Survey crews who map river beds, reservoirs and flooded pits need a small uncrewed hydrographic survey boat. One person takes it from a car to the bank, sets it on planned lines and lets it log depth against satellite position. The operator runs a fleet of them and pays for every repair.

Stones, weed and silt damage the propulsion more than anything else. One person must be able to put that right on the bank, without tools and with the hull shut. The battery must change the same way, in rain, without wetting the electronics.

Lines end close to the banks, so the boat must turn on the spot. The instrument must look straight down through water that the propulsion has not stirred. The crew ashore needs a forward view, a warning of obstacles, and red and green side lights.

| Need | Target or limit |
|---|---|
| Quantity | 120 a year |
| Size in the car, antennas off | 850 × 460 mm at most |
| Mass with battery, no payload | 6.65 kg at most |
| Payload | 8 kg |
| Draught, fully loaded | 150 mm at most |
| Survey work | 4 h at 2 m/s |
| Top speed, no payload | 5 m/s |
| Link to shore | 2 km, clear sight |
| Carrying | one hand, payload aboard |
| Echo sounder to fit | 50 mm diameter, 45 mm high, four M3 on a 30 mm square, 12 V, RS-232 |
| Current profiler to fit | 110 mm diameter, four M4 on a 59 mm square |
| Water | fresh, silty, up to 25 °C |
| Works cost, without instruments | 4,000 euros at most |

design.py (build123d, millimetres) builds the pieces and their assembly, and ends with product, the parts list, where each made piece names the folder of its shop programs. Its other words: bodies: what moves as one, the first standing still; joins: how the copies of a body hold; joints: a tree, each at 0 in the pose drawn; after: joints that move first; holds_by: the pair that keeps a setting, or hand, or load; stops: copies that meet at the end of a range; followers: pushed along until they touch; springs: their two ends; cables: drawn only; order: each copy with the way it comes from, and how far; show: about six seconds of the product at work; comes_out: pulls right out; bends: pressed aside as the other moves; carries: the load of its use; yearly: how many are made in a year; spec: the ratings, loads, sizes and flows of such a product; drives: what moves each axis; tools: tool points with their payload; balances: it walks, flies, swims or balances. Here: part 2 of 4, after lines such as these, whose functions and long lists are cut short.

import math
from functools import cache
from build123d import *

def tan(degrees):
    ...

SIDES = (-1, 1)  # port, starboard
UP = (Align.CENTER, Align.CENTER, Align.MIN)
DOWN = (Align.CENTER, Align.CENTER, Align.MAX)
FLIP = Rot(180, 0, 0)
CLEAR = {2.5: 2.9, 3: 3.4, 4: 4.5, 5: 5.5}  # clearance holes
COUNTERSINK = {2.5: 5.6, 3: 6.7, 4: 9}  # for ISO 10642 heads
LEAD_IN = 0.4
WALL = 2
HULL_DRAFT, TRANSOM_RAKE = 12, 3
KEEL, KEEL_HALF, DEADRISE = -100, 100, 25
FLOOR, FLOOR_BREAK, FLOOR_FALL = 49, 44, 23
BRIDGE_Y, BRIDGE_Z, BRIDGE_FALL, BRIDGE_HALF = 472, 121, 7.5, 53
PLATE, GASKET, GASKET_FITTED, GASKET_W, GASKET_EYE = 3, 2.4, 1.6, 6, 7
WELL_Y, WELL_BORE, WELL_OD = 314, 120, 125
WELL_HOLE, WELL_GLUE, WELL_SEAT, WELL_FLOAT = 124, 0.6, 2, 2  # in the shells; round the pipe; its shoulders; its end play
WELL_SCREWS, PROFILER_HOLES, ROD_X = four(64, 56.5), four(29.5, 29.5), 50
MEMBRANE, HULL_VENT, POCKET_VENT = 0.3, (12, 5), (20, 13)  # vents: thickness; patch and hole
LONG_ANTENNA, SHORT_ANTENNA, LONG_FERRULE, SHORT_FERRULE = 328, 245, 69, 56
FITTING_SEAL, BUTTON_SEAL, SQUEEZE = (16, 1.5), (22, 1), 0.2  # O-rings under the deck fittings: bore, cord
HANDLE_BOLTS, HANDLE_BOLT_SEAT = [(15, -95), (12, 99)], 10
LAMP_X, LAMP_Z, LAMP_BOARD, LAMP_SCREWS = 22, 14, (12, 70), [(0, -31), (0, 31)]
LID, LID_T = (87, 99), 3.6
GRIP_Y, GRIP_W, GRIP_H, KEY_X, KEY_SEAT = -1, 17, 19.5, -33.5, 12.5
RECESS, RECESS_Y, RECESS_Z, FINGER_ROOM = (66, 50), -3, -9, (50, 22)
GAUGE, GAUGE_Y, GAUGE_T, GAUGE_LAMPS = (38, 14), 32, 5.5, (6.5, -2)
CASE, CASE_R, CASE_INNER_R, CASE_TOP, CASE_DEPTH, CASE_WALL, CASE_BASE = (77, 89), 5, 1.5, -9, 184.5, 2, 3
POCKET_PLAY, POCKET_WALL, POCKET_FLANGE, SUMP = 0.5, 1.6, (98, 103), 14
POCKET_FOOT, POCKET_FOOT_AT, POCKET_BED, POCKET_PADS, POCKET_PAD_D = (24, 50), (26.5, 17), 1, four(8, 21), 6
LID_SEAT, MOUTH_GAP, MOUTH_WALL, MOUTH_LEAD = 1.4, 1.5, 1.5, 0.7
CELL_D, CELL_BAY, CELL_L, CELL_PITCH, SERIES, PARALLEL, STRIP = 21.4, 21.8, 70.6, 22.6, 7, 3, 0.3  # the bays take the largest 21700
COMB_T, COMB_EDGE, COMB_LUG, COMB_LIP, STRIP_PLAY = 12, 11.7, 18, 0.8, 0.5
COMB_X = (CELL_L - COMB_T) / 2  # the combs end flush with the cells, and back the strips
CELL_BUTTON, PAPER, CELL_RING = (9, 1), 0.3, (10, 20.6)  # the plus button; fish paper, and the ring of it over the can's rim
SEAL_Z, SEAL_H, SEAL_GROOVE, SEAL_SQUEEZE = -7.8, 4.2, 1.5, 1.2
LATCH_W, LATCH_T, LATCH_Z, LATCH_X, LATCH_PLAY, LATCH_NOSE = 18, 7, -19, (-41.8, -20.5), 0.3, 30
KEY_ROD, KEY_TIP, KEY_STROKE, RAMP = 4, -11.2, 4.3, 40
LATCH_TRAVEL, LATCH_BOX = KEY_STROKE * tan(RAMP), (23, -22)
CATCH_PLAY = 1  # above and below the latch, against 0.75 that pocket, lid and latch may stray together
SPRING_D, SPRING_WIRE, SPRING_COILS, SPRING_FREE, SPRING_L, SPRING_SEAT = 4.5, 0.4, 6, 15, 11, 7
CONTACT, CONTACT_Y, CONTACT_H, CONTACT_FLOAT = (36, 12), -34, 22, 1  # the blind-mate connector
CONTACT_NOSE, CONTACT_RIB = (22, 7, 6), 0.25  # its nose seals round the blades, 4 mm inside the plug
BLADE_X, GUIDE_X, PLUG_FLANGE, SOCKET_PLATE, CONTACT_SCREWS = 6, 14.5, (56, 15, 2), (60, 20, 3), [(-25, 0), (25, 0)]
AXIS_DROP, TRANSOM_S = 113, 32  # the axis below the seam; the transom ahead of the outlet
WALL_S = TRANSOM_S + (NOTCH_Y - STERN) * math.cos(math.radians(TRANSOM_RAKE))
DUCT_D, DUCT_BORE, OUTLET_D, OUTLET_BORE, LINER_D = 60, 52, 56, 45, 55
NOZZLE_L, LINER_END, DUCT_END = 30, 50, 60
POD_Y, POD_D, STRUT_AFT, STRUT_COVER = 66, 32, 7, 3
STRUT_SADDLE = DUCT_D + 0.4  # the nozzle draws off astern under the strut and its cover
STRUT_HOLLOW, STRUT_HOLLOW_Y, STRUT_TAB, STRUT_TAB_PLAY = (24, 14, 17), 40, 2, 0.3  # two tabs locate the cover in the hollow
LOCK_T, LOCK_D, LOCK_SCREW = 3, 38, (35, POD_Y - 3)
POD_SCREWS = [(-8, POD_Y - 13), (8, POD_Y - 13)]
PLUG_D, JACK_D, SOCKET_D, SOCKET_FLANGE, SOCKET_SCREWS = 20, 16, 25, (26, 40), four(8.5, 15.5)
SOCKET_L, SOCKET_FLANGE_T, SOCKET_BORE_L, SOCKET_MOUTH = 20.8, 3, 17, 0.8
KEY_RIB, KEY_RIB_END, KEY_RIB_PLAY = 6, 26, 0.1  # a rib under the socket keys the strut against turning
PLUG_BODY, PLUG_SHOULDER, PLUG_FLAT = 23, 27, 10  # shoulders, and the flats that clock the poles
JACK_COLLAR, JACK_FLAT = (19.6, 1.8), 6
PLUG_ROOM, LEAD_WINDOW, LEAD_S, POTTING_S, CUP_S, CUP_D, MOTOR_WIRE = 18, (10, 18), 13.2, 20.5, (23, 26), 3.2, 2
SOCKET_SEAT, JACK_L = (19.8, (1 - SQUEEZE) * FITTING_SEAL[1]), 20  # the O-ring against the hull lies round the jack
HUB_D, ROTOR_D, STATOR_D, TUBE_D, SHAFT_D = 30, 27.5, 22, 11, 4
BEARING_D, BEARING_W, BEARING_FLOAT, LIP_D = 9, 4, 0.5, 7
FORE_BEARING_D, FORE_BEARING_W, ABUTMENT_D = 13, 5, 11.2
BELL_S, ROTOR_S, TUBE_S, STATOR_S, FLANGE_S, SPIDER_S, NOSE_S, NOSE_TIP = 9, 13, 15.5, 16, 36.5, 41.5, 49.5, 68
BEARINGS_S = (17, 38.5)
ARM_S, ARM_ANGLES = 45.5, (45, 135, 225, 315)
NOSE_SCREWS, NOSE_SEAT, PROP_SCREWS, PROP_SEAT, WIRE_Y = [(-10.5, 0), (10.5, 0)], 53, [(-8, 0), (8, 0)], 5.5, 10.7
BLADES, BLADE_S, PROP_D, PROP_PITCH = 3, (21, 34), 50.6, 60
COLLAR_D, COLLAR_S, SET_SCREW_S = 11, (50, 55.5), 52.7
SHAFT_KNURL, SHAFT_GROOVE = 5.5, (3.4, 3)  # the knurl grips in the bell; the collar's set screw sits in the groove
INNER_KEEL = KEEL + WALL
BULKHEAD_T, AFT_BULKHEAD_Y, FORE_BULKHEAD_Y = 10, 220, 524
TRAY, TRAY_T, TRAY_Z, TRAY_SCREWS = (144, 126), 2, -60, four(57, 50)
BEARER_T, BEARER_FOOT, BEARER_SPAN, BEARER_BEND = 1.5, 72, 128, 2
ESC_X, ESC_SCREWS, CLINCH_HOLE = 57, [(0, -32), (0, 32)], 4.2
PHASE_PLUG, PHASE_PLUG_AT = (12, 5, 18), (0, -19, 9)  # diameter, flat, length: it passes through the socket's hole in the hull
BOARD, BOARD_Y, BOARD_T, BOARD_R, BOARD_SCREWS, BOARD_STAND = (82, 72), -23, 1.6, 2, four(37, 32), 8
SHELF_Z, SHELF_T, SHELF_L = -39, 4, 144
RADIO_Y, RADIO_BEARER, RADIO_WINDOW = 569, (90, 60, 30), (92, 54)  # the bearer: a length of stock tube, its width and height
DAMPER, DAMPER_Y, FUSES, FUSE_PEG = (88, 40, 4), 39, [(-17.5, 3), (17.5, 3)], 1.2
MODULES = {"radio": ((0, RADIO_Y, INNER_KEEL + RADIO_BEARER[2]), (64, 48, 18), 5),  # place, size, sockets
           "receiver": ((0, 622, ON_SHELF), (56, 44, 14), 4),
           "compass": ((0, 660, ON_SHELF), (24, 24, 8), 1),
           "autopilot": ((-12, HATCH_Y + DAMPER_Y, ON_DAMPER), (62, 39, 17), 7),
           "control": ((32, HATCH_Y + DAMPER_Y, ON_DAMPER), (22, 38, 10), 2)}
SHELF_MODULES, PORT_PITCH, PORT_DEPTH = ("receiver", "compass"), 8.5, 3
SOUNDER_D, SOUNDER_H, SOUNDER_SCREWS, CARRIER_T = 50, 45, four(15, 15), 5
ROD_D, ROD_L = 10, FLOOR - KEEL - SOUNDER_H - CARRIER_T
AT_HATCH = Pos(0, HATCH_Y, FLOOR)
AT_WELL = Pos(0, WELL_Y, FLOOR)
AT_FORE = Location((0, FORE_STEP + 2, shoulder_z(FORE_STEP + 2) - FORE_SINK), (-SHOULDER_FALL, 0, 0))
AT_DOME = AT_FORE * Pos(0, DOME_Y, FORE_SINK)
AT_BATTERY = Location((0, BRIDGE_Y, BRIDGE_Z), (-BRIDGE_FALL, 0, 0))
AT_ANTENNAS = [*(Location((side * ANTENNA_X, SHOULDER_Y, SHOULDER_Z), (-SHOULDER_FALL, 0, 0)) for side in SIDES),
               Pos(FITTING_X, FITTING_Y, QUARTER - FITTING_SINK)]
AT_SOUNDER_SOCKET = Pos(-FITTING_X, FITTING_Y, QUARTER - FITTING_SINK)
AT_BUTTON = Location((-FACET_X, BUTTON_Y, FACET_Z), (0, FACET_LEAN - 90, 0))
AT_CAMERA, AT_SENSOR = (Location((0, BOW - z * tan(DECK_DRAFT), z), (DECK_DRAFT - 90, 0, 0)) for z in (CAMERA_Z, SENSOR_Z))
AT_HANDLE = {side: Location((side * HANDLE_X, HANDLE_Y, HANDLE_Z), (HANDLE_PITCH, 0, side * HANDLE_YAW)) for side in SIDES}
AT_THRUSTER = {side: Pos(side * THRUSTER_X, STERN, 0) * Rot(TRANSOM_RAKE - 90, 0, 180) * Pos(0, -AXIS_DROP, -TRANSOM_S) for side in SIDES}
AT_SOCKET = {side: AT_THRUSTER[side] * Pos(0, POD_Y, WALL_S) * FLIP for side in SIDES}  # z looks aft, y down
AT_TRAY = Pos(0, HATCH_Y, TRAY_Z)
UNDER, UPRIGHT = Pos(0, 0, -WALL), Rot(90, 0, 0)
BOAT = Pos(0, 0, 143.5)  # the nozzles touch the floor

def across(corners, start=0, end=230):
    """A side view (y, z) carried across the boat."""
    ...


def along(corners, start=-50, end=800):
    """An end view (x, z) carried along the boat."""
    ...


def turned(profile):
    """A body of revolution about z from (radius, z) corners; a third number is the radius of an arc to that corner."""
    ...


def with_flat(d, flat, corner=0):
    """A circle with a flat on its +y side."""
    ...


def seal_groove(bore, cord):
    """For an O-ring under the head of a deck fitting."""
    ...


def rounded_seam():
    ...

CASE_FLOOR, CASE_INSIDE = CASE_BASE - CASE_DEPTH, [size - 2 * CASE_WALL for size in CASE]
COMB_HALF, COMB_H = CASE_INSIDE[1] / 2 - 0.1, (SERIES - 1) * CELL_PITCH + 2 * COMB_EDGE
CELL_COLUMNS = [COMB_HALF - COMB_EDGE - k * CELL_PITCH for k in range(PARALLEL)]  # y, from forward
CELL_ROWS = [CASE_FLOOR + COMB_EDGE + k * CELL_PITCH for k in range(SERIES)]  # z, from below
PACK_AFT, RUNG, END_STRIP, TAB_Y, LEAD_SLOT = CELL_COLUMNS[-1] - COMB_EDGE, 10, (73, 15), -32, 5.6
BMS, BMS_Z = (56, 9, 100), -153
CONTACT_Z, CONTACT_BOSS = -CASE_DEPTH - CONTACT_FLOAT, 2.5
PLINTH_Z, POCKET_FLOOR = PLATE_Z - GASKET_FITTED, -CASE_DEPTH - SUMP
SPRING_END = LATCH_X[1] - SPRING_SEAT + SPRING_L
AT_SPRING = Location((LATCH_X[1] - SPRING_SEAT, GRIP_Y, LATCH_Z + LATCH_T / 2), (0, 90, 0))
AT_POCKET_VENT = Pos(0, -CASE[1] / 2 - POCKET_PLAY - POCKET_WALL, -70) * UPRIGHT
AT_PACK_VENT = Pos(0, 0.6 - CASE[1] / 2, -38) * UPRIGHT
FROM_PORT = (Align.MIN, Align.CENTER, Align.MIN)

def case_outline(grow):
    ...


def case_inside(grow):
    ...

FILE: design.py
def pocket_foot():
    """To starboard of the battery's leads, with a level sole; hollow, and open aft."""
    sole = Plane(AT_BATTERY.inverse() * Pos(0, 0, INNER_KEEL + POCKET_BED))
    with BuildPart() as foot:
        with Locations((*POCKET_FOOT_AT, POCKET_FLOOR - WALL)):
            Box(*POCKET_FOOT, BRIDGE_Z, align=DOWN)
        split(bisect_by=sole)
        offset(amount=-WALL, openings=[foot.faces().sort_by(Axis.Z)[-1], foot.faces().sort_by(Axis.Y)[0]])
        with BuildSketch(sole.shift_origin(foot.faces().sort_by(Axis.Z)[0].center())):
            with Locations(*POCKET_PADS):
                Circle(POCKET_PAD_D / 2)
        extrude(amount=-POCKET_BED)
    return foot.part


def make_battery_pocket():
    catch, wall_x = LATCH_Z + LATCH_T + CATCH_PLAY, -CASE[0] / 2 - POCKET_PLAY
    with BuildPart() as pocket:
        extrude(case_outline(POCKET_PLAY + POCKET_WALL).moved(UNDER), amount=POCKET_FLOOR)
        add(pocket_foot())
        with BuildSketch(Plane.XY.offset(-WALL)):
            RectangleRounded(*POCKET_FLANGE, 9)
        extrude(amount=-3)
        extrude(case_outline(MOUTH_GAP + MOUTH_WALL).moved(Pos(0, 0, catch)), amount=LID_SEAT - catch)
        with Locations((LATCH_X[0] - 3, GRIP_Y, LATCH_BOX[1])):
            Box(5, LATCH_W + 8, -LATCH_BOX[1] - WALL, align=FROM_PORT)
        extrude(case_outline(POCKET_PLAY), amount=POCKET_FLOOR, mode=Mode.SUBTRACT)
        mouth = case_outline(MOUTH_GAP).moved(Pos(0, 0, CASE_TOP))
        extrude(mouth, amount=LID_SEAT - CASE_TOP, mode=Mode.SUBTRACT)
        extrude(mouth, amount=MOUTH_GAP, dir=(0, 0, -1), taper=45, mode=Mode.SUBTRACT)
        chamfer(pocket.faces().sort_by(Axis.Z)[-1].inner_wires()[0].edges(), MOUTH_LEAD)
        with Locations((wall_x, GRIP_Y, catch)):  # the latch's notch
            Box(2 * (wall_x - LATCH_X[0] + 1), LATCH_W + 3, LATCH_T + 2 * CATCH_PLAY, align=DOWN, mode=Mode.SUBTRACT)
        with Locations((0, CONTACT_Y, PLINTH_Z)):  # the connector stands on a plinth above the sump
            Box(SOCKET_PLATE[0] + 2, SOCKET_PLATE[1] + 3, PLINTH_Z - POCKET_FLOOR, align=DOWN)
            Box(CONTACT[0] + 0.4, CONTACT[1] + 0.4, 20, align=DOWN, mode=Mode.SUBTRACT)
            with Locations(*CONTACT_SCREWS):
                Cylinder(2, 6.5, align=DOWN, mode=Mode.SUBTRACT)  # for M3 inserts
        with Locations(AT_POCKET_VENT):
            Cylinder(POCKET_VENT[1] / 2, 6, mode=Mode.SUBTRACT)
    return pocket.part


def make_pocket_vent():
    with BuildPart() as patch:
        Cylinder(POCKET_VENT[0] / 2, MEMBRANE, align=UP)
    return patch.part


# Outward from the case, upward from the groove's floor. The lip trails on the way in, and water from above presses it on
LIP_TIP = (MOUTH_GAP + SEAL_SQUEEZE, SEAL_H - 0.5)
SEAL_SECTION = [(-SEAL_GROOVE, SEAL_H), (-SEAL_GROOVE, 0), (0.2, 0), LIP_TIP, (LIP_TIP[0] - 0.6, SEAL_H), (-0.1, 1.3), (-0.5, 1.3),
                (-0.6, SEAL_H)]


def round_case(section):
    with BuildPart() as ring:
        with BuildSketch(Plane.XZ):
            Polygon(*[(CASE[0] / 2 + out, z) for out, z in section], align=None)
        sweep(path=case_outline(0).wire())
    return ring.part


def make_battery_seal():
    return round_case(SEAL_SECTION)


def make_battery_case():
    with BuildPart() as case:
        extrude(case_outline(0).moved(Pos(0, 0, CASE_FLOOR)), amount=CASE_TOP - CASE_FLOOR)
        extrude(case_outline(0).moved(Pos(0, 0, CASE_FLOOR)), amount=CASE_BASE, dir=(0, 0, -1), taper=34)  # finds the pocket
        extrude(case_inside(0).moved(Pos(0, 0, CASE_FLOOR)), amount=CASE_DEPTH, mode=Mode.SUBTRACT)
        with Locations((-CASE[0] / 2, GRIP_Y, LATCH_BOX[1] - 0.1)):  # for the lid's latch box
            Box(3 * CASE_WALL, LATCH_BOX[0] + 0.3, 30, align=UP, mode=Mode.SUBTRACT)
        with Locations((0, CONTACT_Y, CASE_FLOOR)):
            Box(CONTACT[0] + 0.3, CONTACT[1] + 0.3, 10, mode=Mode.SUBTRACT)
        with Locations(AT_PACK_VENT):  # the membrane breathes, and lifts off if a cell vents
            Cylinder(POCKET_VENT[0] / 2 + 0.5, 2, align=UP, mode=Mode.SUBTRACT)
            Cylinder(POCKET_VENT[1] / 2, 6, mode=Mode.SUBTRACT)
    return case.part


def make_battery_lid():
    half, port, under = LID[0] / 2, -CASE[0] / 2, Plane.XY.offset(LID_SEAT)
    with BuildPart() as grip:
        with BuildSketch(Plane.XZ.offset(-GRIP_Y)):
            with BuildLine():
                Polyline((-half, KEY_SEAT - 3), (-half, LID_SEAT), (half, LID_SEAT), (half, KEY_SEAT - 3))
                ThreePointArc((half, KEY_SEAT - 3), (0, GRIP_H), (-half, KEY_SEAT - 3))
            make_face()
            with Locations((1, RECESS_Z + FINGER_ROOM[1] / 2)):
                RectangleRounded(*FINGER_ROOM, 6, mode=Mode.SUBTRACT)
        extrude(amount=GRIP_W / 2, both=True)
        fillet([e for e in grip.edges().filter_by(GeomType.CIRCLE) if e.radius > half], 3)
    with BuildPart() as lid:
        with BuildSketch(under):
            RectangleRounded(*LID, 4)
        extrude(amount=LID_T - LID_SEAT)
        fillet(lid.faces().sort_by(Axis.Z)[-1].edges(), 1)
        # The collar that carries the seal, and the spigot that is glued into the case
        for outline, end in ((case_outline(0), CASE_TOP), (case_inside(-0.15), CASE_TOP - 6)):
            with BuildSketch(under):
                add(outline)
                add(case_inside(-2.15), mode=Mode.SUBTRACT)
            extrude(amount=end - LID_SEAT)
        with BuildSketch(under):
            with Locations((0, RECESS_Y)):
                RectangleRounded(RECESS[0] + 4, RECESS[1] + 4, 7)
        extrude(amount=RECESS_Z - 2 - LID_SEAT)
        with Locations((port, GRIP_Y, LATCH_BOX[1])):  # the latch's box is shut off from the cells; it and a rib hold the combs down
            Box(SPRING_END + 2 - port, LATCH_BOX[0], LID_SEAT - LATCH_BOX[1], align=FROM_PORT)
        with Locations((COMB_X, GRIP_Y, LATCH_BOX[1])):
            Box(3, LATCH_BOX[0], RECESS_Z - LATCH_BOX[1], align=UP)
        with Locations((0, GAUGE_Y, LID_SEAT)):
            Box(GAUGE[0] + 4, GAUGE[1] + 4, GAUGE_T + 0.5, align=DOWN)
        with BuildSketch(Plane.XY.offset(LID_T)):
            with Locations((0, RECESS_Y)):
                RectangleRounded(*RECESS, 5)
            with Locations((0, GRIP_Y)):
                Rectangle(LID[0], GRIP_W, mode=Mode.SUBTRACT)
        extrude(amount=RECESS_Z - LID_T, mode=Mode.SUBTRACT)
        with BuildSketch(Plane.XZ.offset(-GRIP_Y)):  # the room for the fingers
            with Locations((1, RECESS_Z + FINGER_ROOM[1] / 2)):
                RectangleRounded(*FINGER_ROOM, 6)
        extrude(amount=GRIP_W / 2, both=True, mode=Mode.SUBTRACT)
        add(grip.part)
        with BuildSketch(Plane.XY.offset(SEAL_Z)):  # the seal's groove
            add(case_outline(1))
            add(case_outline(-SEAL_GROOVE), mode=Mode.SUBTRACT)
        extrude(amount=SEAL_H + 0.2, mode=Mode.SUBTRACT)
        with Locations((port, GRIP_Y, LATCH_Z)):
            Box(SPRING_END - port, LATCH_W + 2 * LATCH_PLAY, LATCH_T + LATCH_PLAY, align=FROM_PORT, mode=Mode.SUBTRACT)
        with Locations((KEY_X, GRIP_Y, KEY_SEAT)):
            Cylinder(8.2, 10, align=UP, mode=Mode.SUBTRACT)
            for d, depth in ((12.2, 9), (6.6, 10.5 + KEY_STROKE), (KEY_ROD + 0.5, KEY_SEAT - LATCH_Z - 1)):
                Cylinder(d / 2, depth, align=DOWN, mode=Mode.SUBTRACT)
        with Locations((0, GAUGE_Y, LID_T)):
            Box(GAUGE[0] + 0.2, GAUGE[1] + 0.2, GAUGE_T, align=DOWN, mode=Mode.SUBTRACT)
            Cylinder(3, 24, mode=Mode.SUBTRACT)
    return lid.part


def make_battery_latch():
    (nose, tail), top, r = LATCH_X, LATCH_Z + LATCH_T, KEY_ROD / 2
    ramp = lambda z: (KEY_X + r / math.cos(math.radians(RAMP)) + (z - KEY_TIP) * tan(RAMP), z)
    with BuildPart() as latch:
        add(along([(nose, top), (nose, top - 1), (nose + (LATCH_T - 1) * tan(LATCH_NOSE), LATCH_Z), (tail - LEAD_IN, LATCH_Z),
                   (tail, LATCH_Z + LEAD_IN), (tail, top - LEAD_IN), (tail - LEAD_IN, top)], GRIP_Y - LATCH_W / 2, GRIP_Y + LATCH_W / 2))
        add(along([ramp(top), ramp(LATCH_Z), (nose, LATCH_Z), (nose, top)], GRIP_Y - r - 0.5, GRIP_Y + r + 0.5), mode=Mode.SUBTRACT)
        with Locations(AT_SPRING):
            Cylinder(SPRING_D / 2 + 0.25, SPRING_SEAT, align=UP, mode=Mode.SUBTRACT)
    return latch.part


def make_latch_spring():
    return sleeve(SPRING_D - 2 * SPRING_WIRE, SPRING_D, 0, SPRING_L)


def make_cell_comb():
    """Seen from starboard; turned over for port. Its lugs back the solder tabs, grip their leads and hold the connector down."""
    middle, end = CELL_ROWS[SERIES // 2], COMB_H / 2
    lug, lip = end - PLUG_FLANGE[2], CELL_PITCH - RUNG - 2 * STRIP_PLAY
    half = [(COMB_HALF, end - 1), (COMB_HALF - 1, end), (PACK_AFT, end), (PACK_AFT, lug), (-COMB_HALF, lug), (-COMB_HALF, lug - COMB_LUG),
            (PACK_AFT, lug - COMB_LUG)]
    between = [(y - CELL_PITCH / 2, z - middle + CELL_PITCH / 2) for y in CELL_COLUMNS[:-1] for z in CELL_ROWS[:-1]]
    with BuildPart() as comb:
        with BuildSketch():
            Polygon(*half, *[(y, -z) for y, z in reversed(half)], align=None)
            with Locations(*[(y, z - middle) for y in CELL_COLUMNS for z in CELL_ROWS]):
                Circle(CELL_BAY / 2, mode=Mode.SUBTRACT)
            with Locations(*between):
                Circle(3.5, mode=Mode.SUBTRACT)
            for side in SIDES:
                SlotCenterPoint((-COMB_HALF, side * (end - COMB_EDGE)), (TAB_Y, side * (end - COMB_EDGE)), LEAD_SLOT, mode=Mode.SUBTRACT)
        extrude(amount=COMB_T / 2, both=True)
        with BuildSketch(Plane.XY.offset(COMB_T / 2)):  # lips over the cells' ends, which also locate the strips
            with Locations(*between):
                Rectangle(lip, lip)
            Rectangle(CASE[1], COMB_H - 2 * (COMB_EDGE + STRIP_PLAY) - END_STRIP[1], mode=Mode.INTERSECT)
        extrude(amount=COMB_LIP)
    return comb.part


def make_cell():
    r, shoulder, button = CELL_D / 2, CELL_L - CELL_BUTTON[1], CELL_BUTTON[0] / 2
    return turned([(0, 0), (r - 0.4, 0), (r, 0.5), (r, shoulder - 0.5), (r - 0.4, shoulder), (button, shoulder), (button, CELL_L), (0, CELL_L)])


def make_cell_ring():
    return sleeve(*CELL_RING, 0, PAPER)


def make_barrier_sheet():
    with BuildPart() as sheet:  # between the cans and the protection board
        Box(2 * COMB_X - COMB_T - 1, PAPER, BMS[2], align=(Align.CENTER, Align.MIN, Align.MIN))
    return sheet.part


def make_bridge_strip():
    with BuildPart() as strip:
        with BuildSketch():
            Rectangle((PARALLEL - 1) * CELL_PITCH + RUNG, CELL_PITCH + RUNG)
            with GridLocations(CELL_PITCH, 0, PARALLEL - 1, 1):
                Rectangle(CELL_PITCH - RUNG, CELL_PITCH - RUNG, mode=Mode.SUBTRACT)
        extrude(amount=STRIP / 2, both=True)
    return strip.part


def make_end_strip():
    with BuildPart() as strip:  # its aft end is the solder tab
        Box(*END_STRIP, STRIP)
    return strip.part


def make_battery_plug():
    with BuildPart() as plug:
        Box(*CONTACT, CONTACT_H, align=UP)
        with Locations((0, 0, CASE_BASE)):
            Box(*PLUG_FLANGE, align=UP)
        with BuildSketch():
            RectangleRounded(*CONTACT_NOSE[:2], 2)
        extrude(amount=CONTACT_NOSE[2], mode=Mode.SUBTRACT)
        with Locations(*[(side * BLADE_X, 0) for side in SIDES]):
            Box(8.6, 2.1, 15, align=UP, mode=Mode.SUBTRACT)
        with Locations(*[Pos(side * GUIDE_X, 0) * FLIP for side in SIDES]):
            CounterSinkHole(2.1, 3, depth=20, counter_sink_angle=60)
    return plug.part


def make_battery_socket():
    """Its face is at z = 0. Two tapered pins catch 2 mm of offset, and are home in their holes before the bevelled blades enter."""
    with BuildPart() as socket:
        Box(*CONTACT, CONTACT_Z - POCKET_FLOOR + WALL, align=DOWN)
        with BuildSketch(Plane.XY.offset(-CONTACT_BOSS)):
            RectangleRounded(*SOCKET_PLATE[:2], 3)
            with Locations(*CONTACT_SCREWS):
                Circle(CLEAR[3] / 2, mode=Mode.SUBTRACT)
        extrude(amount=-SOCKET_PLATE[2])
        with Locations(*[(side * BLADE_X, 0) for side in SIDES]):
            Box(8, 1.5, 15, align=UP)
        chamfer(socket.edges().group_by(Axis.Z)[-1], 0.5)
        with BuildSketch():
            RectangleRounded(*[size - 2 * CONTACT_RIB for size in CONTACT_NOSE[:2]], 2 - CONTACT_RIB)
        extrude(amount=CONTACT_NOSE[2])
        with BuildSketch(Plane.XY.offset(CONTACT_NOSE[2] - 1)):  # its sealing rib, as it lies in the plug
            RectangleRounded(*CONTACT_NOSE[:2], 2)
        extrude(amount=0.4, both=True)
        with Locations(*[(side * GUIDE_X, 0) for side in SIDES]):
            add(turned([(0, 0), (2, 0), (2, 16), (0.8, 19.5), (0, 19.5)]))
    return socket.part


def make_socket_gasket():
    with BuildPart() as gasket:
        with BuildSketch():
            RectangleRounded(*SOCKET_PLATE[:2], 3)
            Rectangle(CONTACT[0] + 0.4, CONTACT[1] + 0.4, mode=Mode.SUBTRACT)
            with Locations(*CONTACT_SCREWS):
                Circle(CLEAR[3] / 2, mode=Mode.SUBTRACT)
        extrude(amount=GASKET)
    return gasket.part


def make_protection_board():
    with BuildPart() as board:
        Box(*BMS, align=UP)
    return board.part


def make_gauge():
    with BuildPart() as gauge:
        Box(*GAUGE, GAUGE_T, align=DOWN)
        with Locations((-10, 0)):
            Cylinder(3.3, 0.3, align=UP)
            Cylinder(2.3, 0.7, align=UP)
        with BuildSketch():  # the bezel round the lamps
            with Locations(GAUGE_LAMPS):
                RectangleRounded(24, 7.5, 1.5)
        extrude(amount=0.3)
        with Locations(GAUGE_LAMPS), GridLocations(4.5, 0, 5, 1):
            Box(3, 5, 1, mode=Mode.SUBTRACT)
    return gauge.part


def make_key_body():
    floor, bore = 1 - KEY_STROKE, KEY_ROD / 2 + 0.05
    return turned([(bore, -9), (6, -9), (6, 0), (8, 0), (8, 2.5), (7, 3.5), (5.55, 3.5), (5.55, floor), (bore, floor)])


def make_key_cap():
    r, tip = KEY_ROD / 2, KEY_TIP - KEY_SEAT
    with BuildPart() as cap:  # the rod and its clip
        add(turned([(0, tip), (r, tip), (r, -10), (3, -10), (3, -9), (r, -9), (r, 1), (5.5, 1), (5.5, 4), (0, 7, -6.6)]))
        with Locations((0, 0, tip)):
            Sphere(r)
    return cap.part


# ---- Thruster
NOZZLE_OUTSIDE = [(OUTLET_D / 2 - 1, 0), (OUTLET_D / 2, 1), (DUCT_D / 2, 20, -95), (DUCT_D / 2, NOZZLE_L), (LINER_D / 2, NOZZLE_L),
                  (LINER_D / 2, LINER_END - LEAD_IN), (LINER_D / 2 - LEAD_IN, LINER_END)]
NOZZLE_INSIDE = [(DUCT_BORE / 2, LINER_END), (DUCT_BORE / 2, 20), (OUTLET_BORE / 2, 0, 59)]
WIRE_SLOT, WIRE_HOLE, BUSH_BORE = 7, 6, 5.4  # the way of the phase wires, bushed where it passes metal
FIN_W, FIN_SLOT, FIN_SLOT_S, FIN_S, WIRE_RUN = 9.6, 10, SPIDER_S - 0.5, ARM_S - 0.2, 35  # they cross the intake inside a hollow fin


def radially(angle, radius):
    """A place on an arm's axis whose z points outward."""
    return Rot(0, 0, angle) * Pos(radius, 0, ARM_S) * Rot(0, 90, 0)


def make_nozzle():
    with BuildPart() as nozzle:
        add(turned(NOZZLE_OUTSIDE + NOZZLE_INSIDE))
        with Locations(*[radially(angle, LINER_D / 2) for angle in ARM_ANGLES]):
            Cylinder(CLEAR[2.5] / 2, 6, mode=Mode.SUBTRACT)
        with Locations((0, LINER_D / 2, FIN_SLOT_S)):  # open forward: with four screws out, the nozzle draws off and bares the propeller
            Box(FIN_SLOT, 10, 10, align=UP, mode=Mode.SUBTRACT)
    return nozzle.part


def strut_outline():
    with BuildSketch() as outline:
        with Locations((0, POD_Y)):
            Circle(POD_D / 2)
        Polygon((-15, 20), (15, 20), (POD_D / 2, POD_Y), (-POD_D / 2, POD_Y), align=None)
        Circle(STRUT_SADDLE / 2, mode=Mode.SUBTRACT)
    return outline.sketch


def make_thruster_housing():
    r, bore, aft, lock, heel = DUCT_D / 2, DUCT_BORE / 2, STRUT_AFT + STRUT_COVER, TRANSOM_S - LOCK_T, WALL_S - 0.3
    with BuildPart() as housing:
        with BuildSketch(Plane.XY.offset(aft)):
            add(strut_outline())
        extrude(amount=lock - aft)
        with BuildSketch(Plane.XZ.offset(-45)) as fairing:  # covers the wires, and takes the thrust to the socket
            with Locations((0, lock)):
                Rectangle(26, heel - lock, align=(Align.CENTER, Align.MIN))
            fillet(fairing.vertices().group_by(Axis.Y)[-1], 8)
        extrude(amount=25)
        Cylinder(r - 1, DUCT_END, align=UP, mode=Mode.SUBTRACT)
        Cylinder(r + 0.2, NOZZLE_L, align=UP, mode=Mode.SUBTRACT)
        add(turned([(LINER_D / 2 + 0.1, NOZZLE_L), (r, NOZZLE_L), (r, DUCT_END - 5), (r - 1, DUCT_END, -13), (bore + 1.8, DUCT_END),
                    (bore, DUCT_END - 6, -11),
                    (bore, LINER_END + 0.2), (LINER_D / 2 + 0.1, LINER_END + 0.2)]))
        with Locations(*[radially(angle, r - 0.3) for angle in ARM_ANGLES]):
            CounterSinkHole(CLEAR[2.5] / 2, COUNTERSINK[2.5] / 2, depth=4, counter_sink_angle=90)
        with Locations((0, POD_Y, lock)):  # the plug goes in from astern, and its shell lies in the whole length of the pod
            Cylinder(PLUG_D / 2 + 0.05, lock, align=DOWN, mode=Mode.SUBTRACT)
        extrude(with_flat(PLUG_BODY + 0.2, PLUG_FLAT + 0.1).moved(Pos(0, POD_Y, aft)), amount=PLUG_SHOULDER - aft, mode=Mode.SUBTRACT)
        chamfer(housing.faces().sort_by(Axis.Z)[0].inner_wires()[0].edges(), LEAD_IN)
        key_y, flange_s = POD_Y - KEY_RIB_END - 0.3, WALL_S - SOCKET_FLANGE_T - 0.1
        add(across([(key_y, TRANSOM_S - 0.5), (POD_Y, TRANSOM_S - 0.5), (POD_Y, WALL_S), (key_y, WALL_S)],
                   -KEY_RIB / 2 - KEY_RIB_PLAY, KEY_RIB / 2 + KEY_RIB_PLAY), mode=Mode.SUBTRACT)
        add(across([(key_y, flange_s), (POD_Y, flange_s), (POD_Y, WALL_S), (key_y, WALL_S)], -r, r), mode=Mode.SUBTRACT)
        chamfer([e for e in housing.edges().filter_by(Axis.Y) if abs(e.center().Z - flange_s) < 0.01 and abs(e.center().X) < KEY_RIB], 0.8)
        # The wires' channel is open to the duct and aft, so that they are laid in as the motor goes in from astern
        add(across([(20, aft), (WIRE_RUN + 2.5, aft), (WIRE_RUN + 2.5, LINER_END - 4), (r + 1, LINER_END + 0.2), (20, LINER_END + 0.2)],
                   -FIN_SLOT / 2, FIN_SLOT / 2), mode=Mode.SUBTRACT)
        with Locations((0, POD_Y - 15, aft)):  # narrower than the plug's window, so that the leads touch only nylon
            Box(LEAD_WINDOW[0] - 1.6, 14, LEAD_WINDOW[1] - 1 - aft, align=UP, mode=Mode.SUBTRACT)
        with Locations((0, STRUT_HOLLOW_Y, aft)):  # hollow
            Box(*STRUT_HOLLOW, align=UP, mode=Mode.SUBTRACT)
        with Locations(*POD_SCREWS):
            Cylinder(CLEAR[3] / 2, lock, align=UP, mode=Mode.SUBTRACT)
    return housing.part


def make_strut_cover():
    with BuildPart() as cover:
        with BuildSketch():
            add(strut_outline())
        extrude(amount=STRUT_COVER)
        chamfer([e for e in cover.faces().sort_by(Axis.Z)[0].edges() if e.center().Y > 35], 1)
        with Locations(*[Pos(x, y) * FLIP for x, y in POD_SCREWS]):
            CounterSinkHole(CLEAR[3] / 2, COUNTERSINK[3] / 2, counter_sink_angle=90)
        width, length = (size - 2 * STRUT_TAB_PLAY for size in STRUT_HOLLOW[:2])
        with Locations(*[(side * (width - STRUT_TAB) / 2, STRUT_HOLLOW_Y, STRUT_COVER) for side in SIDES]):
            Box(STRUT_TAB, length, STRUT_TAB, align=UP)
        chamfer(cover.edges().group_by(Axis.Z)[-1], LEAD_IN)
    return cover.part


def make_lock_plate():
    """About the pod's axis; turned over for the other side."""
    x, y = LOCK_SCREW[0], LOCK_SCREW[1] - POD_Y
    with BuildPart() as plate:
        with BuildSketch() as flat:
            Circle(LOCK_D / 2)
            SlotCenterPoint((x / 2, y), (x, y), 15)
            fillet([v for v in flat.vertices() if 10 < v.X < LOCK_D / 2 and abs(v.Y) > 1], 3)
            Circle(PLUG_D / 2 + 0.15, mode=Mode.SUBTRACT)
            with Locations((x, y)):
                Circle(CLEAR[4] / 2, mode=Mode.SUBTRACT)
            with Locations(*[(u, v - POD_Y) for u, v in POD_SCREWS]):
                Circle(3 / 2, mode=Mode.SUBTRACT)  # M3
        extrude(amount=LOCK_T)
    return plate.part


def socket_barrel(corner=3.2):
    """The barrel with its key; y is down."""
    with BuildSketch() as outline:
        Circle(SOCKET_D / 2)
        Rectangle(KEY_RIB, KEY_RIB_END, align=(Align.CENTER, Align.MIN))
        fillet([v for v in outline.vertices() if abs(abs(v.X) - KEY_RIB / 2) < 0.01 and v.Y < SOCKET_D / 2], corner)
        fillet(outline.vertices().group_by(Axis.Y)[-1], 1)
    return outline.sketch


def jack_seat():
    return with_flat(JACK_D, JACK_FLAT, 3).rotate(Axis.Z, 180)


def make_thruster_socket():
    """Its flange stands on z = 0, its mouth looks along +z."""
    with BuildPart() as socket:
        with BuildSketch():
            with Locations((0, -SOCKET_FLANGE[1] / 2)):
                RectangleRounded(SOCKET_FLANGE[0], SOCKET_FLANGE[1] / 2 + KEY_RIB_END, 3, align=(Align.CENTER, Align.MIN))
        extrude(amount=SOCKET_FLANGE_T)
        extrude(socket_barrel(), amount=SOCKET_L, dir=(0, 0, 1))
        extrude(jack_seat(), amount=SOCKET_L, dir=(0, 0, 1), mode=Mode.SUBTRACT)
        with Locations((0, 0, SOCKET_L)):
            Cylinder(PLUG_D / 2, SOCKET_BORE_L, align=DOWN, mode=Mode.SUBTRACT)
        chamfer(socket.faces().sort_by(Axis.Z)[-1].inner_wires()[0].edges(), SOCKET_MOUTH)
        with Locations(*SOCKET_SCREWS):
            Cylinder(CLEAR[3] / 2, SOCKET_FLANGE_T, align=UP, mode=Mode.SUBTRACT)
        Cylinder(SOCKET_SEAT[0] / 2, SOCKET_SEAT[1], align=UP, mode=Mode.SUBTRACT)
    return socket.part


PINS = [(0, -4.2), (-4, 2.4), (4, 2.4)]
PLUG_AFT, PLUG_END, ORING_S = STRUT_AFT + STRUT_COVER + 0.5, 47, 36.5
PLUG_RECESS = (16, 6)  # the pins stand in a recess, which takes the air that the O-ring shuts in as the plug goes home


def make_thruster_plug():
    """Its metal shell, not its pins, carries the strut: 18 deep in the pod and 15 in the socket."""
    r = PLUG_D / 2 - 0.04
    with BuildPart() as plug:
        extrude(with_flat(PLUG_BODY, PLUG_FLAT).moved(Pos(0, 0, PLUG_AFT)), amount=PLUG_SHOULDER - PLUG_AFT)
        add(turned([(0, PLUG_SHOULDER), (r, PLUG_SHOULDER), (r, ORING_S - 1.05), (8.8, ORING_S - 1.05),
                    (8.8, ORING_S + 1.05), (r, ORING_S + 1.05), (r, PLUG_END - 0.8), (r - 0.8, PLUG_END), (0, PLUG_END)]))
        Cylinder(PLUG_ROOM / 2, CUP_S[1], align=UP, mode=Mode.SUBTRACT)
        with Locations((0, -PLUG_BODY / 2)):
            Box(LEAD_WINDOW[0], PLUG_BODY, LEAD_WINDOW[1], align=UP, mode=Mode.SUBTRACT)
        with Locations(*PINS):
            add(sleeve(MOTOR_WIRE, CUP_D, *CUP_S))
        with Locations((0, 0, PLUG_END)):
            Cylinder(PLUG_RECESS[0] / 2, PLUG_RECESS[1], align=DOWN, mode=Mode.SUBTRACT)
        with Locations(*[(x, y, PLUG_END) for x, y in PINS]):
            add(turned([(0, -PLUG_RECESS[1]), (1.75, -PLUG_RECESS[1]), (1.75, 7), (1, 8), (0, 8)]))
    return plug.part


def make_plug_potting():
    """Poured with the pins down, over the cups and the ends of the leads' insulation."""
    with BuildPart() as potting:
        with Locations((0, 0, POTTING_S)):
            Cylinder(PLUG_ROOM / 2, CUP_S[1] - POTTING_S, align=UP)
        with Locations(*[(x, y, CUP_S[0]) for x, y in PINS]):
            Cylinder(CUP_D / 2, CUP_S[1] - CUP_S[0], align=UP, mode=Mode.SUBTRACT)
            Cylinder(MOTOR_WIRE / 2, CUP_S[0] - POTTING_S, align=DOWN, mode=Mode.SUBTRACT)
    return potting.part


JACK_S = WALL_S - SOCKET_L + SOCKET_BORE_L - JACK_COLLAR[1]


def make_thruster_jack():
    with BuildPart() as jack:
        extrude(with_flat(JACK_D - 0.06, JACK_FLAT - 0.03, 3), amount=JACK_L, dir=(0, 0, 1))
        Cylinder(JACK_COLLAR[0] / 2, JACK_COLLAR[1], align=UP)
        with Locations(*[Pos(x, y) * FLIP for x, y in PINS]):
            CounterSinkHole(1.9, 2.4, depth=9, counter_sink_angle=90)
    return jack.part


SPIGOT_D, SPIGOT_END, LIP_S = 15, BEARINGS_S[1] + FORE_BEARING_W, BEARINGS_S[0] - BEARING_FLOAT
TUBE_OUTSIDE = [(TUBE_D / 2 - 0.02 - LEAD_IN, TUBE_S), (TUBE_D / 2 - 0.02, TUBE_S + LEAD_IN), (TUBE_D / 2 - 0.02, FLANGE_S - 0.5),
                (6.5, FLANGE_S - 0.5), (6.5, FLANGE_S),
                (HUB_D / 2, FLANGE_S), (HUB_D / 2, SPIDER_S), (SPIGOT_D / 2, SPIDER_S), (SPIGOT_D / 2, SPIGOT_END - 0.3),
                (SPIGOT_D / 2 - 0.3, SPIGOT_END)]
TUBE_INSIDE = [(FORE_BEARING_D / 2 + 0.3, SPIGOT_END), (FORE_BEARING_D / 2, SPIGOT_END - 0.3), (FORE_BEARING_D / 2, BEARINGS_S[1]),
               (ABUTMENT_D / 2, BEARINGS_S[1]), (ABUTMENT_D / 2, BEARINGS_S[1] - 0.5), (BEARING_D / 2 + 0.3, BEARINGS_S[1] - 0.5),
               (BEARING_D / 2, BEARINGS_S[1] - 0.8), (BEARING_D / 2, LIP_S), (LIP_D / 2, LIP_S), (LIP_D / 2, TUBE_S)]


def make_bearing_tube():
    with BuildPart() as tube:
        add(turned(TUBE_OUTSIDE + TUBE_INSIDE))
        with Locations(*[(x, y, FLANGE_S) for x, y in NOSE_SCREWS]):
            Cylinder(3 / 2, SPIDER_S - FLANGE_S, align=UP, mode=Mode.SUBTRACT)  # M3
        with Locations((0, WIRE_Y, FLANGE_S)):
            Cylinder(WIRE_HOLE / 2, SPIDER_S - FLANGE_S, align=UP, mode=Mode.SUBTRACT)
    return tube.part


NOSE_D, COLLAR_BORE = 5.4, 4.1  # what bears on an inner ring, and its bore round the shaft
SPACER_L = BEARINGS_S[1] - BEARINGS_S[0] - BEARING_W


def make_bearing_spacer():
    """Between the inner rings: it hands the propeller's thrust on to the forward bearing."""
    return sleeve(COLLAR_BORE, NOSE_D, 0, SPACER_L)


ARM_TIP = DUCT_BORE / 2 - 0.1

def make_motor_spider():
    with BuildPart() as spider:
        for angle in ARM_ANGLES:
            with BuildSketch(Plane(radially(angle, HUB_D / 2 - 2))):
                Ellipse(3.9, 1.8)
            extrude(amount=8)
            with Locations(radially(angle, ARM_TIP + 1)):
                Cylinder(3.7, 7.5, align=DOWN)
        Cylinder(ARM_TIP, 2 * NOSE_TIP, mode=Mode.INTERSECT)
        with BuildSketch(Plane.XZ.offset(-12)) as fin:  # its end is keyed in the nozzle and the housing
            with Locations((0, SPIDER_S)):
                Rectangle(FIN_W, NOSE_S - SPIDER_S, align=(Align.CENTER, Align.MIN))
            fillet(fin.vertices().group_by(Axis.Y)[-1], 3.5)
            fillet(fin.vertices().group_by(Axis.Y)[0], 1.5)
        extrude(amount=12 - DUCT_D / 2)
        with Locations((0, 0, SPIDER_S)):
            Cylinder(HUB_D / 2, NOSE_S - SPIDER_S, align=UP)
            Cylinder(SPIGOT_D / 2 + 0.1, SPIGOT_END - SPIDER_S, align=UP, mode=Mode.SUBTRACT)
            Cylinder(ABUTMENT_D / 2, 10, align=UP, mode=Mode.SUBTRACT)
            with Locations(*NOSE_SCREWS):
                Cylinder(CLEAR[3] / 2, 10, align=UP, mode=Mode.SUBTRACT)
            with Locations((0, WIRE_Y)):  # room for the leads to turn into the fin
                Box(WIRE_SLOT, HUB_D - 2 * WIRE_Y, 6, align=UP, mode=Mode.SUBTRACT)
        with BuildSketch(Plane.XZ.offset(-WIRE_Y)):
            with Locations((0, FIN_S)):
                RectangleRounded(WIRE_SLOT, 4.4, 1)
        extrude(amount=-DUCT_D / 2, mode=Mode.SUBTRACT)
        with Locations(*[radially(angle, ARM_TIP) for angle in ARM_ANGLES]):
            Cylinder(3.5 / 2, 10.4, mode=Mode.SUBTRACT)  # for M2.5 inserts
    return spider.part


def make_nose_cone():
    r = HUB_D / 2
    with BuildPart() as cone:
        add(turned([(6.3, NOSE_S), (r, NOSE_S), (r, NOSE_TIP - r), (0, NOSE_TIP, -r), (0, 60), (6.3, 58)]))
        with Locations(*[(x, y, NOSE_SEAT) for x, y in NOSE_SCREWS]):
            Cylinder(CLEAR[3] / 2, 10, mode=Mode.SUBTRACT)
            Cylinder(3, 20, align=UP, mode=Mode.SUBTRACT)
    return cone.part


RIM_D, RIM_END = 25.5, TUBE_S - 0.8  # the rotor ring's seat, clear of the bearing tube
BELL_OUTSIDE = [(ROTOR_D / 2 - LEAD_IN, BELL_S), (ROTOR_D / 2, BELL_S + LEAD_IN), (ROTOR_D / 2, ROTOR_S), (RIM_D / 2 - 0.02, ROTOR_S),
                (RIM_D / 2 - 0.02, RIM_END - 0.3),
                (RIM_D / 2 - 0.32, RIM_END), (NOSE_D / 2 + 0.5, RIM_END), (NOSE_D / 2, RIM_END + 0.5), (NOSE_D / 2, BEARINGS_S[0])]
BELL_VENTS, BELL_VENT_D, BELL_BORE = [(0, -8), (0, 8)], 4, SHAFT_D - 0.02  # reamed for a press on the shaft


def make_rotor_bell():
    with BuildPart() as bell:
        add(turned(BELL_OUTSIDE + [(BELL_BORE / 2 + 0.2, BEARINGS_S[0]), (BELL_BORE / 2, BEARINGS_S[0] - 0.2), (BELL_BORE / 2, BELL_S)]))
        with Locations(*[(x, y, BELL_S) for x, y in PROP_SCREWS]):
            Cylinder(2.5 / 2, 10, align=UP, mode=Mode.SUBTRACT)  # M2.5
        with Locations(*[(x, y, BELL_S) for x, y in BELL_VENTS]):  # water flows through to cool the windings
            Cylinder(BELL_VENT_D / 2, 10, align=UP, mode=Mode.SUBTRACT)
    return bell.part


COLLAR_OUTSIDE = [(NOSE_D / 2, SPIGOT_END), (NOSE_D / 2, COLLAR_S[0]), (COLLAR_D / 2, COLLAR_S[0]), (COLLAR_D / 2, COLLAR_S[1])]
SET_SCREW_L = 4
AT_SET_SCREW = Location((0, -SHAFT_GROOVE[0] / 2 - SET_SCREW_L, SET_SCREW_S), (90, 0, 0))
SHAFT_S = (BELL_S, COLLAR_S[1] + 0.5)


def make_shaft():
    r, floor, (aft, fore) = SHAFT_D / 2, SHAFT_GROOVE[0] / 2, SHAFT_S
    a, b = (SET_SCREW_S + way * SHAFT_GROOVE[1] / 2 for way in SIDES)
    return turned([(0, aft), (r - LEAD_IN, aft), (r, aft + LEAD_IN), (r, a), (floor, a), (floor, b), (r, b), (r, fore - LEAD_IN),
                   (r - LEAD_IN, fore), (0, fore)])


def make_shaft_collar():
    with BuildPart() as collar:
        add(turned(COLLAR_OUTSIDE + [(COLLAR_BORE / 2, COLLAR_S[1]), (COLLAR_BORE / 2, SPIGOT_END)]))
        with Locations(AT_SET_SCREW):
            Cylinder(3 / 2, 2 * COLLAR_D + 2, mode=Mode.SUBTRACT)  # M3
    return collar.part


def make_stator():
    with BuildPart() as stator:  # nine wound teeth
        with BuildSketch(Plane.XY.offset(STATOR_S + 2)):
            Circle(STATOR_D / 2)
            with PolarLocations(STATOR_D / 2, 9):
                Rectangle(5, 1.4, mode=Mode.SUBTRACT)
        extrude(amount=16)
        with Locations((0, 0, STATOR_S)):
            Cylinder(6.5, 20, align=UP)
            with PolarLocations(8.2, 9, start_angle=20):
                Box(4, 4.4, 20, align=UP)
            Cylinder(TUBE_D / 2, 20, align=UP, mode=Mode.SUBTRACT)
    return stator.part


def make_rotor_ring():
    with BuildPart() as ring:  # a steel ring with twelve magnets
        with BuildSketch(Plane.XY.offset(ROTOR_S)):
            Circle(ROTOR_D / 2)
            Circle(RIM_D / 2, mode=Mode.SUBTRACT)
        extrude(amount=22)
        with Locations((0, 0, STATOR_S + 1.5)), PolarLocations(12.15, 12):
            Box(1.6, 4.6, 17, align=UP)
    return ring.part


def propeller(hand):
    """Three helical blades on a hub that fits over the rotor; hand is 1 (it drives ahead turning clockwise from astern) or -1."""
    r, (aft, fore) = HUB_D / 2, BLADE_S
    with BuildPart() as blade:
        for k, thickness in enumerate((0.9, 1.5, 1.8, 1.9, 1.8, 1.5, 0.9)):
            s = aft + (fore - aft) * k / 6
            with BuildSketch(Plane.XZ.rotated((0, 0, hand * 360 * (s - aft) / PROP_PITCH))):
                with Locations((r - 0.8, s)):
                    Rectangle(PROP_D / 2 - r + 2, thickness, align=(Align.MIN, Align.CENTER))
        loft()
        Cylinder(PROP_D / 2, 2 * NOSE_TIP, mode=Mode.INTERSECT)
    with BuildPart() as prop:
        add(turned([(0, 1), (6, 1), (r, 12, -11.5), (r, FLANGE_S - 0.8), (0, FLANGE_S - 0.8)]))
        with PolarLocations(0, BLADES):
            add(blade.part)
        with Locations((0, 0, BELL_S)):
            Cylinder(ROTOR_D / 2 + 0.1, 30, align=UP, mode=Mode.SUBTRACT)
            with Locations(*BELL_VENTS):
                Cylinder(BELL_VENT_D / 2, 10, align=DOWN, mode=Mode.SUBTRACT)
        with Locations(*[(x, y, PROP_SEAT) for x, y in PROP_SCREWS]):
            Cylinder(CLEAR[2.5] / 2, 10, mode=Mode.SUBTRACT)
            Cylinder(2.5, 10, align=DOWN, mode=Mode.SUBTRACT)
    return prop.part


def make_port_propeller():
    return propeller(-1)


def make_starboard_propeller():
    return propeller(1)


# ---- Echo sounder in the well
def make_sounder():
    with BuildPart() as sounder:
        Cylinder(SOUNDER_D / 2, SOUNDER_H, align=UP)
        fillet(sounder.edges().sort_by(Axis.Z)[0], 2)
        with BuildSketch(Plane.XY.offset(SOUNDER_H)):
            RegularPolygon(16, 6)
        extrude(amount=22)
        add(turned([(0, SOUNDER_H + 22), (9, SOUNDER_H + 22), (4, SOUNDER_H + 32), (4, SOUNDER_H + 40), (0, SOUNDER_H + 40)]))
        with Locations(*[(x, y, SOUNDER_H) for x, y in SOUNDER_SCREWS]):
            Cylinder(3 / 2, 8, align=DOWN, mode=Mode.SUBTRACT)
    return sounder.part


def make_sounder_carrier():
    with BuildPart() as carrier:
        with BuildSketch():
            Circle(WELL_BORE / 2 - 1.5)
            Circle(16.5, mode=Mode.SUBTRACT)
            with Locations(*SOUNDER_SCREWS):
                Circle(CLEAR[3] / 2, mode=Mode.SUBTRACT)
            with Locations(*[(side * ROD_X, 0) for side in SIDES]):
                Circle(CLEAR[4] / 2, mode=Mode.SUBTRACT)
        extrude(amount=CARRIER_T)
    return carrier.part


ROD_THREAD, ROD_DRILL = 11, 14


def make_sounder_rod():
    with BuildPart() as rod:
        Cylinder(ROD_D / 2, ROD_L, align=UP)
        for end in (Pos(0, 0, ROD_L), FLIP):
            with Locations(end):
                Cylinder(4 / 2, ROD_THREAD, align=DOWN, mode=Mode.SUBTRACT)  # M4
                Cylinder(3.3 / 2, ROD_DRILL, align=DOWN, mode=Mode.SUBTRACT)
    return rod.part


# ---- Structure inside
AFT_LOOM_HOLES = [(-88, -50), (88, -20)]  # power to port, signals to starboard
FORE_LOOM_HOLES = [(-75, 0), (75, 0)]


def bilge_z(x):
    """The inside of the V bottom, aft of the well."""
    return KEEL + (x - KEEL_HALF) * tan(DEADRISE) + WALL / math.cos(math.radians(DEADRISE))


def bulkhead(corners, holes):
    with BuildPart() as board:
        with BuildSketch() as flat:
            Polygon(*corners, *[(-x, y) for x, y in reversed(corners)], align=None)
            fillet(flat.vertices(), 8)
            with Locations(*holes):
                Circle(15, mode=Mode.SUBTRACT)
        extrude(amount=BULKHEAD_T)
    return board.part


def make_aft_bulkhead():
    return bulkhead([(KEEL_HALF - 5, INNER_KEEL), (176, bilge_z(176) + 0.2), (189.5, 0), (179, FLOOR - WALL)],
                    AFT_LOOM_HOLES + [(-140, 25), (140, 25)])


def make_fore_bulkhead():
    return bulkhead([(84, INNER_KEEL), (117, -84.6), (135.5, 0), (124, FLOOR - WALL)], FORE_LOOM_HOLES)


FLOAT_L = 160
FLOAT_SECTION = [(115, bilge_z(115)), (172, bilge_z(172)), (172, 0), (115, 0)]


def make_float():
    """Closed-cell foam for a stern wing, about its middle."""
    return along(FLOAT_SECTION, -FLOAT_L / 2, FLOAT_L / 2)


def module_screws(name):
    (x, y, _), (length, _, _), _ = MODULES[name]
    return [(x + side * (length / 2 + 4), y) for side in SIDES]


def make_fore_shelf():
    aft = FORE_BULKHEAD_Y + BULKHEAD_T
    with BuildPart() as shelf:
        with BuildSketch():
            add(rounded_seam())
            offset(amount=SHELF_Z * tan(HULL_DRAFT) - WALL - 0.1)
            with Locations((0, aft)):
                Rectangle(300, SHELF_L, align=(Align.CENTER, Align.MIN), mode=Mode.INTERSECT)
            with Locations(*[at for name in SHELF_MODULES for at in module_screws(name)]):
                Circle(4 / 2, mode=Mode.SUBTRACT)  # for M3 inserts
            with Locations((0, RADIO_Y)):  # the radio goes down through the middle window; the others lighten it
                RectangleRounded(*RADIO_WINDOW, 5, mode=Mode.SUBTRACT)
                with GridLocations(150, 0, 2, 1):
                    RectangleRounded(42, RADIO_WINDOW[1], 8, mode=Mode.SUBTRACT)
        extrude(amount=SHELF_T)
    return shelf.part


RADIO_SCREWS = [(x, y - RADIO_Y) for x, y in module_screws("radio")]


def make_radio_bearer():
    """A box tube, bonded to the wetted bottom; the radio lies on it in thermal paste. It leads 0.3 W/K to the water, and the air
    inside takes 0.1 W/K: at 6 W, with the water at 25 C and the air at 40 C, the radio's case comes to 44 C."""
    length, width, height = RADIO_BEARER
    with BuildPart() as bearer:
        with BuildSketch(Plane.YZ):
            with Locations((0, height / 2)):
                Rectangle(width, height)
                Rectangle(width - 2 * BEARER_T, height - 2 * BEARER_T, mode=Mode.SUBTRACT)
        extrude(amount=length / 2, both=True)
        with Locations(*[(x, y, height) for x, y in RADIO_SCREWS]):
            Cylinder(CLINCH_HOLE / 2, BEARER_T, align=DOWN, mode=Mode.SUBTRACT)
    return bearer.part


BEARER_H = TRAY_Z - INNER_KEEL


def bearer_holes():
    """In its flanges: for its own clinch nuts, and to clear the tray's."""
    return [(at, CLINCH_HOLE) for at in TRAY_SCREWS] + [(at, 8) for at in tray_fasteners()[0]]


def make_tray_bearer():
    """A hat section, bonded between the flutes. It leads the drives' heat from the tray to the wetted bottom: with the air inside,
    1.1 W/K, so that the 27 W of full thrust warm the tray by 25 K."""
    foot, span, t, top = BEARER_FOOT / 2, BEARER_SPAN / 2, BEARER_T, BEARER_H
    half = [(foot, 0), (foot, top - t), (span, top - t), (span, top), (foot - t, top), (foot - t, t)]
    with BuildPart() as bearer:
        with BuildSketch(Plane.XZ) as section:
            Polygon(*half, *[(-x, z) for x, z in reversed(half)], align=None)
            for corners, radius in ((half[1::4], BEARER_BEND), (half[0::4], BEARER_BEND + t)):
                fillet([v for v in section.vertices() if any(math.dist((abs(v.X), v.Y), c) < 0.01 for c in corners)], radius)
        extrude(amount=TRAY[1] / 2, both=True)
        for (x, y), d in bearer_holes():
            with Locations((x, y, top)):
                Cylinder(d / 2, t, align=DOWN, mode=Mode.SUBTRACT)
    return bearer.part


def tray_fasteners():
    """The holes for clinch nuts, and those for standoffs."""
    return [(side * ESC_X + x, y) for side in SIDES for x, y in ESC_SCREWS], [(x, y + BOARD_Y) for x, y in BOARD_SCREWS]


def make_tray():
    with BuildPart() as tray:
        with BuildSketch():
            RectangleRounded(*TRAY, 17)
            with Locations(*TRAY_SCREWS):
                Circle(CLEAR[3] / 2, mode=Mode.SUBTRACT)
            with Locations(*tray_fasteners()[0], *tray_fasteners()[1]):
                Circle(CLINCH_HOLE / 2, mode=Mode.SUBTRACT)
        extrude(amount=TRAY_T)
    return tray.part


def make_damper():
    with BuildPart() as pad:
        with BuildSketch():
            RectangleRounded(*DAMPER[:2], 3)
        extrude(amount=DAMPER[2])
    return pad.part


# ---- Bought electrics
def boxed(name):
    """A cased module with a row of keyed sockets in its lid."""
    _, (length, width, height), ports = MODULES[name]
    with BuildPart() as module:
        with BuildSketch():
            RectangleRounded(length, width, 3)
        extrude(amount=height)
        chamfer(module.faces().sort_by(Axis.Z)[-1].edges(), 1)
        with Locations((0, 5 - width / 2, height)), GridLocations(PORT_PITCH, 0, ports, 1):
            Box(7, 4.5, PORT_DEPTH, align=DOWN, mode=Mode.SUBTRACT)
    return module.part


def shelf_module(name):
    length = MODULES[name][1][0]
    with BuildPart() as module:
        add(boxed(name))
        with BuildSketch():
            SlotOverall(length + 16, 9)
            with GridLocations(length + 8, 0, 2, 1):
                Circle(1.6, mode=Mode.SUBTRACT)
        extrude(amount=2)
    return module.part


def make_speed_controller():
    with BuildPart() as controller:
        with BuildSketch():
            RectangleRounded(24, 72, 3)
            with Locations(*ESC_SCREWS):
                Circle(1.6, mode=Mode.SUBTRACT)
        extrude(amount=2)
        Box(24, 54, 11, align=UP)
        with Locations((0, 7, 11)), GridLocations(4.4, 0, 6, 1):
            Box(1.6, 32, 6, align=UP)
        with Locations(PHASE_PLUG_AT):  # the keyed socket for the phase wires
            Cylinder(PHASE_PLUG[0] / 2 + 1.5, 8, align=UP)
        extrude(with_flat(*PHASE_PLUG[:2]).moved(Pos(PHASE_PLUG_AT)), amount=8, mode=Mode.SUBTRACT)
    return controller.part


def make_phase_plug():
    with BuildPart() as plug:
        extrude(with_flat(*PHASE_PLUG[:2]), amount=PHASE_PLUG[2])
        chamfer(plug.faces().sort_by(Axis.Z)[0].edges(), LEAD_IN)
    return plug.part


def make_camera():
    with BuildPart() as camera:
        add(turned([(0, -26), (8, -26), (8, 0), (11, 0), (11, 5), (9.5, 7), (6, 7), (6, 6), (0, 7, -18.5)]))
        add(seal_groove(*FITTING_SEAL), mode=Mode.SUBTRACT)
    return camera.part


def make_obstacle_sensor():
    with BuildPart() as sensor:  # a flat head in the deck's colour
        add(turned([(0, -18), (8, -18), (8, 0), (11, 0), (11, 1.5), (10, 2.5), (0, 2.5)]))
        add(seal_groove(*FITTING_SEAL), mode=Mode.SUBTRACT)
    return sensor.part


def make_button():
    with BuildPart() as button:
        add(turned([(0, -30), (9, -30), (9, -16), (11, -16), (11, 0), (12.5, 0), (12.5, 1), (10.6, 3.5), (10, 3.5), (10, 1), (0, 1)]))
        add(seal_groove(*BUTTON_SEAL), mode=Mode.SUBTRACT)
    return button.part


def make_button_face():
    return turned([(0, 1), (9.9, 1), (9.9, 3.7), (0, 4.2, -100)])


def hexagon(across_flats, height, bore):
    with BuildPart() as nut:
        with BuildSketch():
            RegularPolygon(across_flats / 2, 6, major_radius=False)
            Circle(bore / 2, mode=Mode.SUBTRACT)
        extrude(amount=height)
    return nut.part


def make_sounder_socket():
    with BuildPart() as socket:
        add(hexagon(23, 5, 8))
        add(turned([(0, -16), (6, -16), (6, -11), (8, -11), (8, 12), (0, 12)]))
        add(seal_groove(*FITTING_SEAL), mode=Mode.SUBTRACT)
    return socket.part


def make_sounder_plug():
    with BuildPart() as plug:  # a hexagon nut under a domed cap, with a sunk ring round the cable
        add(turned([(8, 5), (10, 5), (10, 16), (6.5, 21, -5.5), (5.5, 21), (5.5, 20), (0, 20), (0, 12), (8, 12)]))
        with Locations(Location((0, 0, 6), (0, 0, 20))):
            add(hexagon(20.5, 8, 18))
    return plug.part


# ---- Standard parts
def with_hex_socket(profile, size, top):
    with BuildPart() as screw:
        add(turned(profile))
        with BuildSketch(Plane.XY.offset(top)):
            RegularPolygon(size / 2, 6, major_radius=False)
        extrude(amount=-0.55 * size, mode=Mode.SUBTRACT)
    return screw.part


def shank(d, length):
    return [(0, -length), (0.38 * d, -length), (d / 2, 0.12 * d - length)]


def cap_screw(d, length):
    head, key = {2.5: (4.5, 2), 3: (5.5, 2.5), 4: (7, 3), 5: (8.5, 4)}[d]
    return with_hex_socket([*shank(d, length), (d / 2, 0), (head / 2, 0), (head / 2, 0.9 * d), (0.45 * head, d), (0, d)], key, d)


def button_screw(d, length):
    return with_hex_socket([*shank(d, length), (d / 2, 0), (0.95 * d, 0), (0.95 * d, 0.1 * d), (0.42 * d, 0.55 * d, -1.1 * d),
                            (0, 0.55 * d)], 2 * d / 3, 0.55 * d)


def countersunk_screw(d, length):
    return with_hex_socket([*shank(d, length), (d / 2, -0.62 * d), (1.12 * d, 0), (0, 0)], {2.5: 1.5, 3: 2, 4: 2.5}[d], 0)


def tapping_screw(d, length):
    with BuildPart() as screw:
        add(turned([(0, -length), (0.1 * d, -length), (d / 2, 0.8 * d - length), (d / 2, 0), (0.95 * d, 0), (0.95 * d, 0.48 * d),
                    (0.62 * d, 0.83 * d), (0, 0.83 * d)]))
        with Locations((0, 0, 0.83 * d)), PolarLocations(0, 2, angular_range=180):
            Box(d, 0.22 * d, 0.5 * d, align=DOWN, mode=Mode.SUBTRACT)
    return screw.part


def sleeve(bore, outside, z0, z1):
    return turned([(bore / 2, z0), (outside / 2, z0), (outside / 2, z1), (bore / 2, z1)])


def insert(d, length):
    return sleeve(d, d + 1, -length, 0)


def make_clinch_nut():
    return turned([(1.5, -0.9), (2.1, -0.9), (2.1, 0), (3.15, 0), (3.15, 1.5), (1.5, 1.5)])


def fitting_seal(bore, cord):
    return Pos(0, 0, (0.5 - SQUEEZE) * cord) * o_ring(bore, cord)


def o_ring(bore, cord):
    with BuildPart() as ring:
        Torus((bore + cord) / 2, cord / 2)
    return ring.part


def make_set_screw():
    return with_hex_socket([*shank(3, SET_SCREW_L), (1.5, 0), (0, 0)], 1.5, 0)


# ---- Where the copies stand, with the boat on the floor
stern, fore, well, dome, battery, tray = (BOAT * at for at in (AT_HATCH, AT_FORE, AT_WELL, AT_DOME, AT_BATTERY, AT_TRAY))
button, camera, sensor, sounder_socket = (BOAT * at for at in (AT_BUTTON, AT_CAMERA, AT_SENSOR, AT_SOUNDER_SOCKET))
antennas = [BOAT * at for at in AT_ANTENNAS]
antenna_tops = [at * Pos(0, 0, length) for at, length in zip(antennas, (LONG_ANTENNA, LONG_ANTENNA, SHORT_ANTENNA))]
handles = [BOAT * AT_HANDLE[side] for side in SIDES]
thrusters = [BOAT * AT_THRUSTER[side] for side in SIDES]
lamps = [at * Pos(side * LAMP_X, 0, LAMP_Z) for side, at in zip(SIDES, handles)]
handle_feet = [at * Pos(side * x, y) for side, at in zip(SIDES, handles) for x, y in HANDLE_BOLTS]
socket_walls = [BOAT * AT_SOCKET[side] for side in SIDES]
locks = [at * Pos(side * LOCK_SCREW[0], LOCK_SCREW[1], TRANSOM_S) * FLIP for side, at in zip(SIDES, thrusters)]
lock_plates = [thrusters[0] * Pos(0, POD_Y, TRANSOM_S) * Rot(0, 180, 0), thrusters[1] * Pos(0, POD_Y, TRANSOM_S - LOCK_T)]
pipe = BOAT * Pos(0, WELL_Y, INNER_KEEL + WELL_SEAT)
plinth = battery * Pos(0, CONTACT_Y, PLINTH_Z)
tray_top = tray * Pos(0, 0, TRAY_T)
controllers = [tray_top * Pos(side * ESC_X, 0) for side in SIDES]
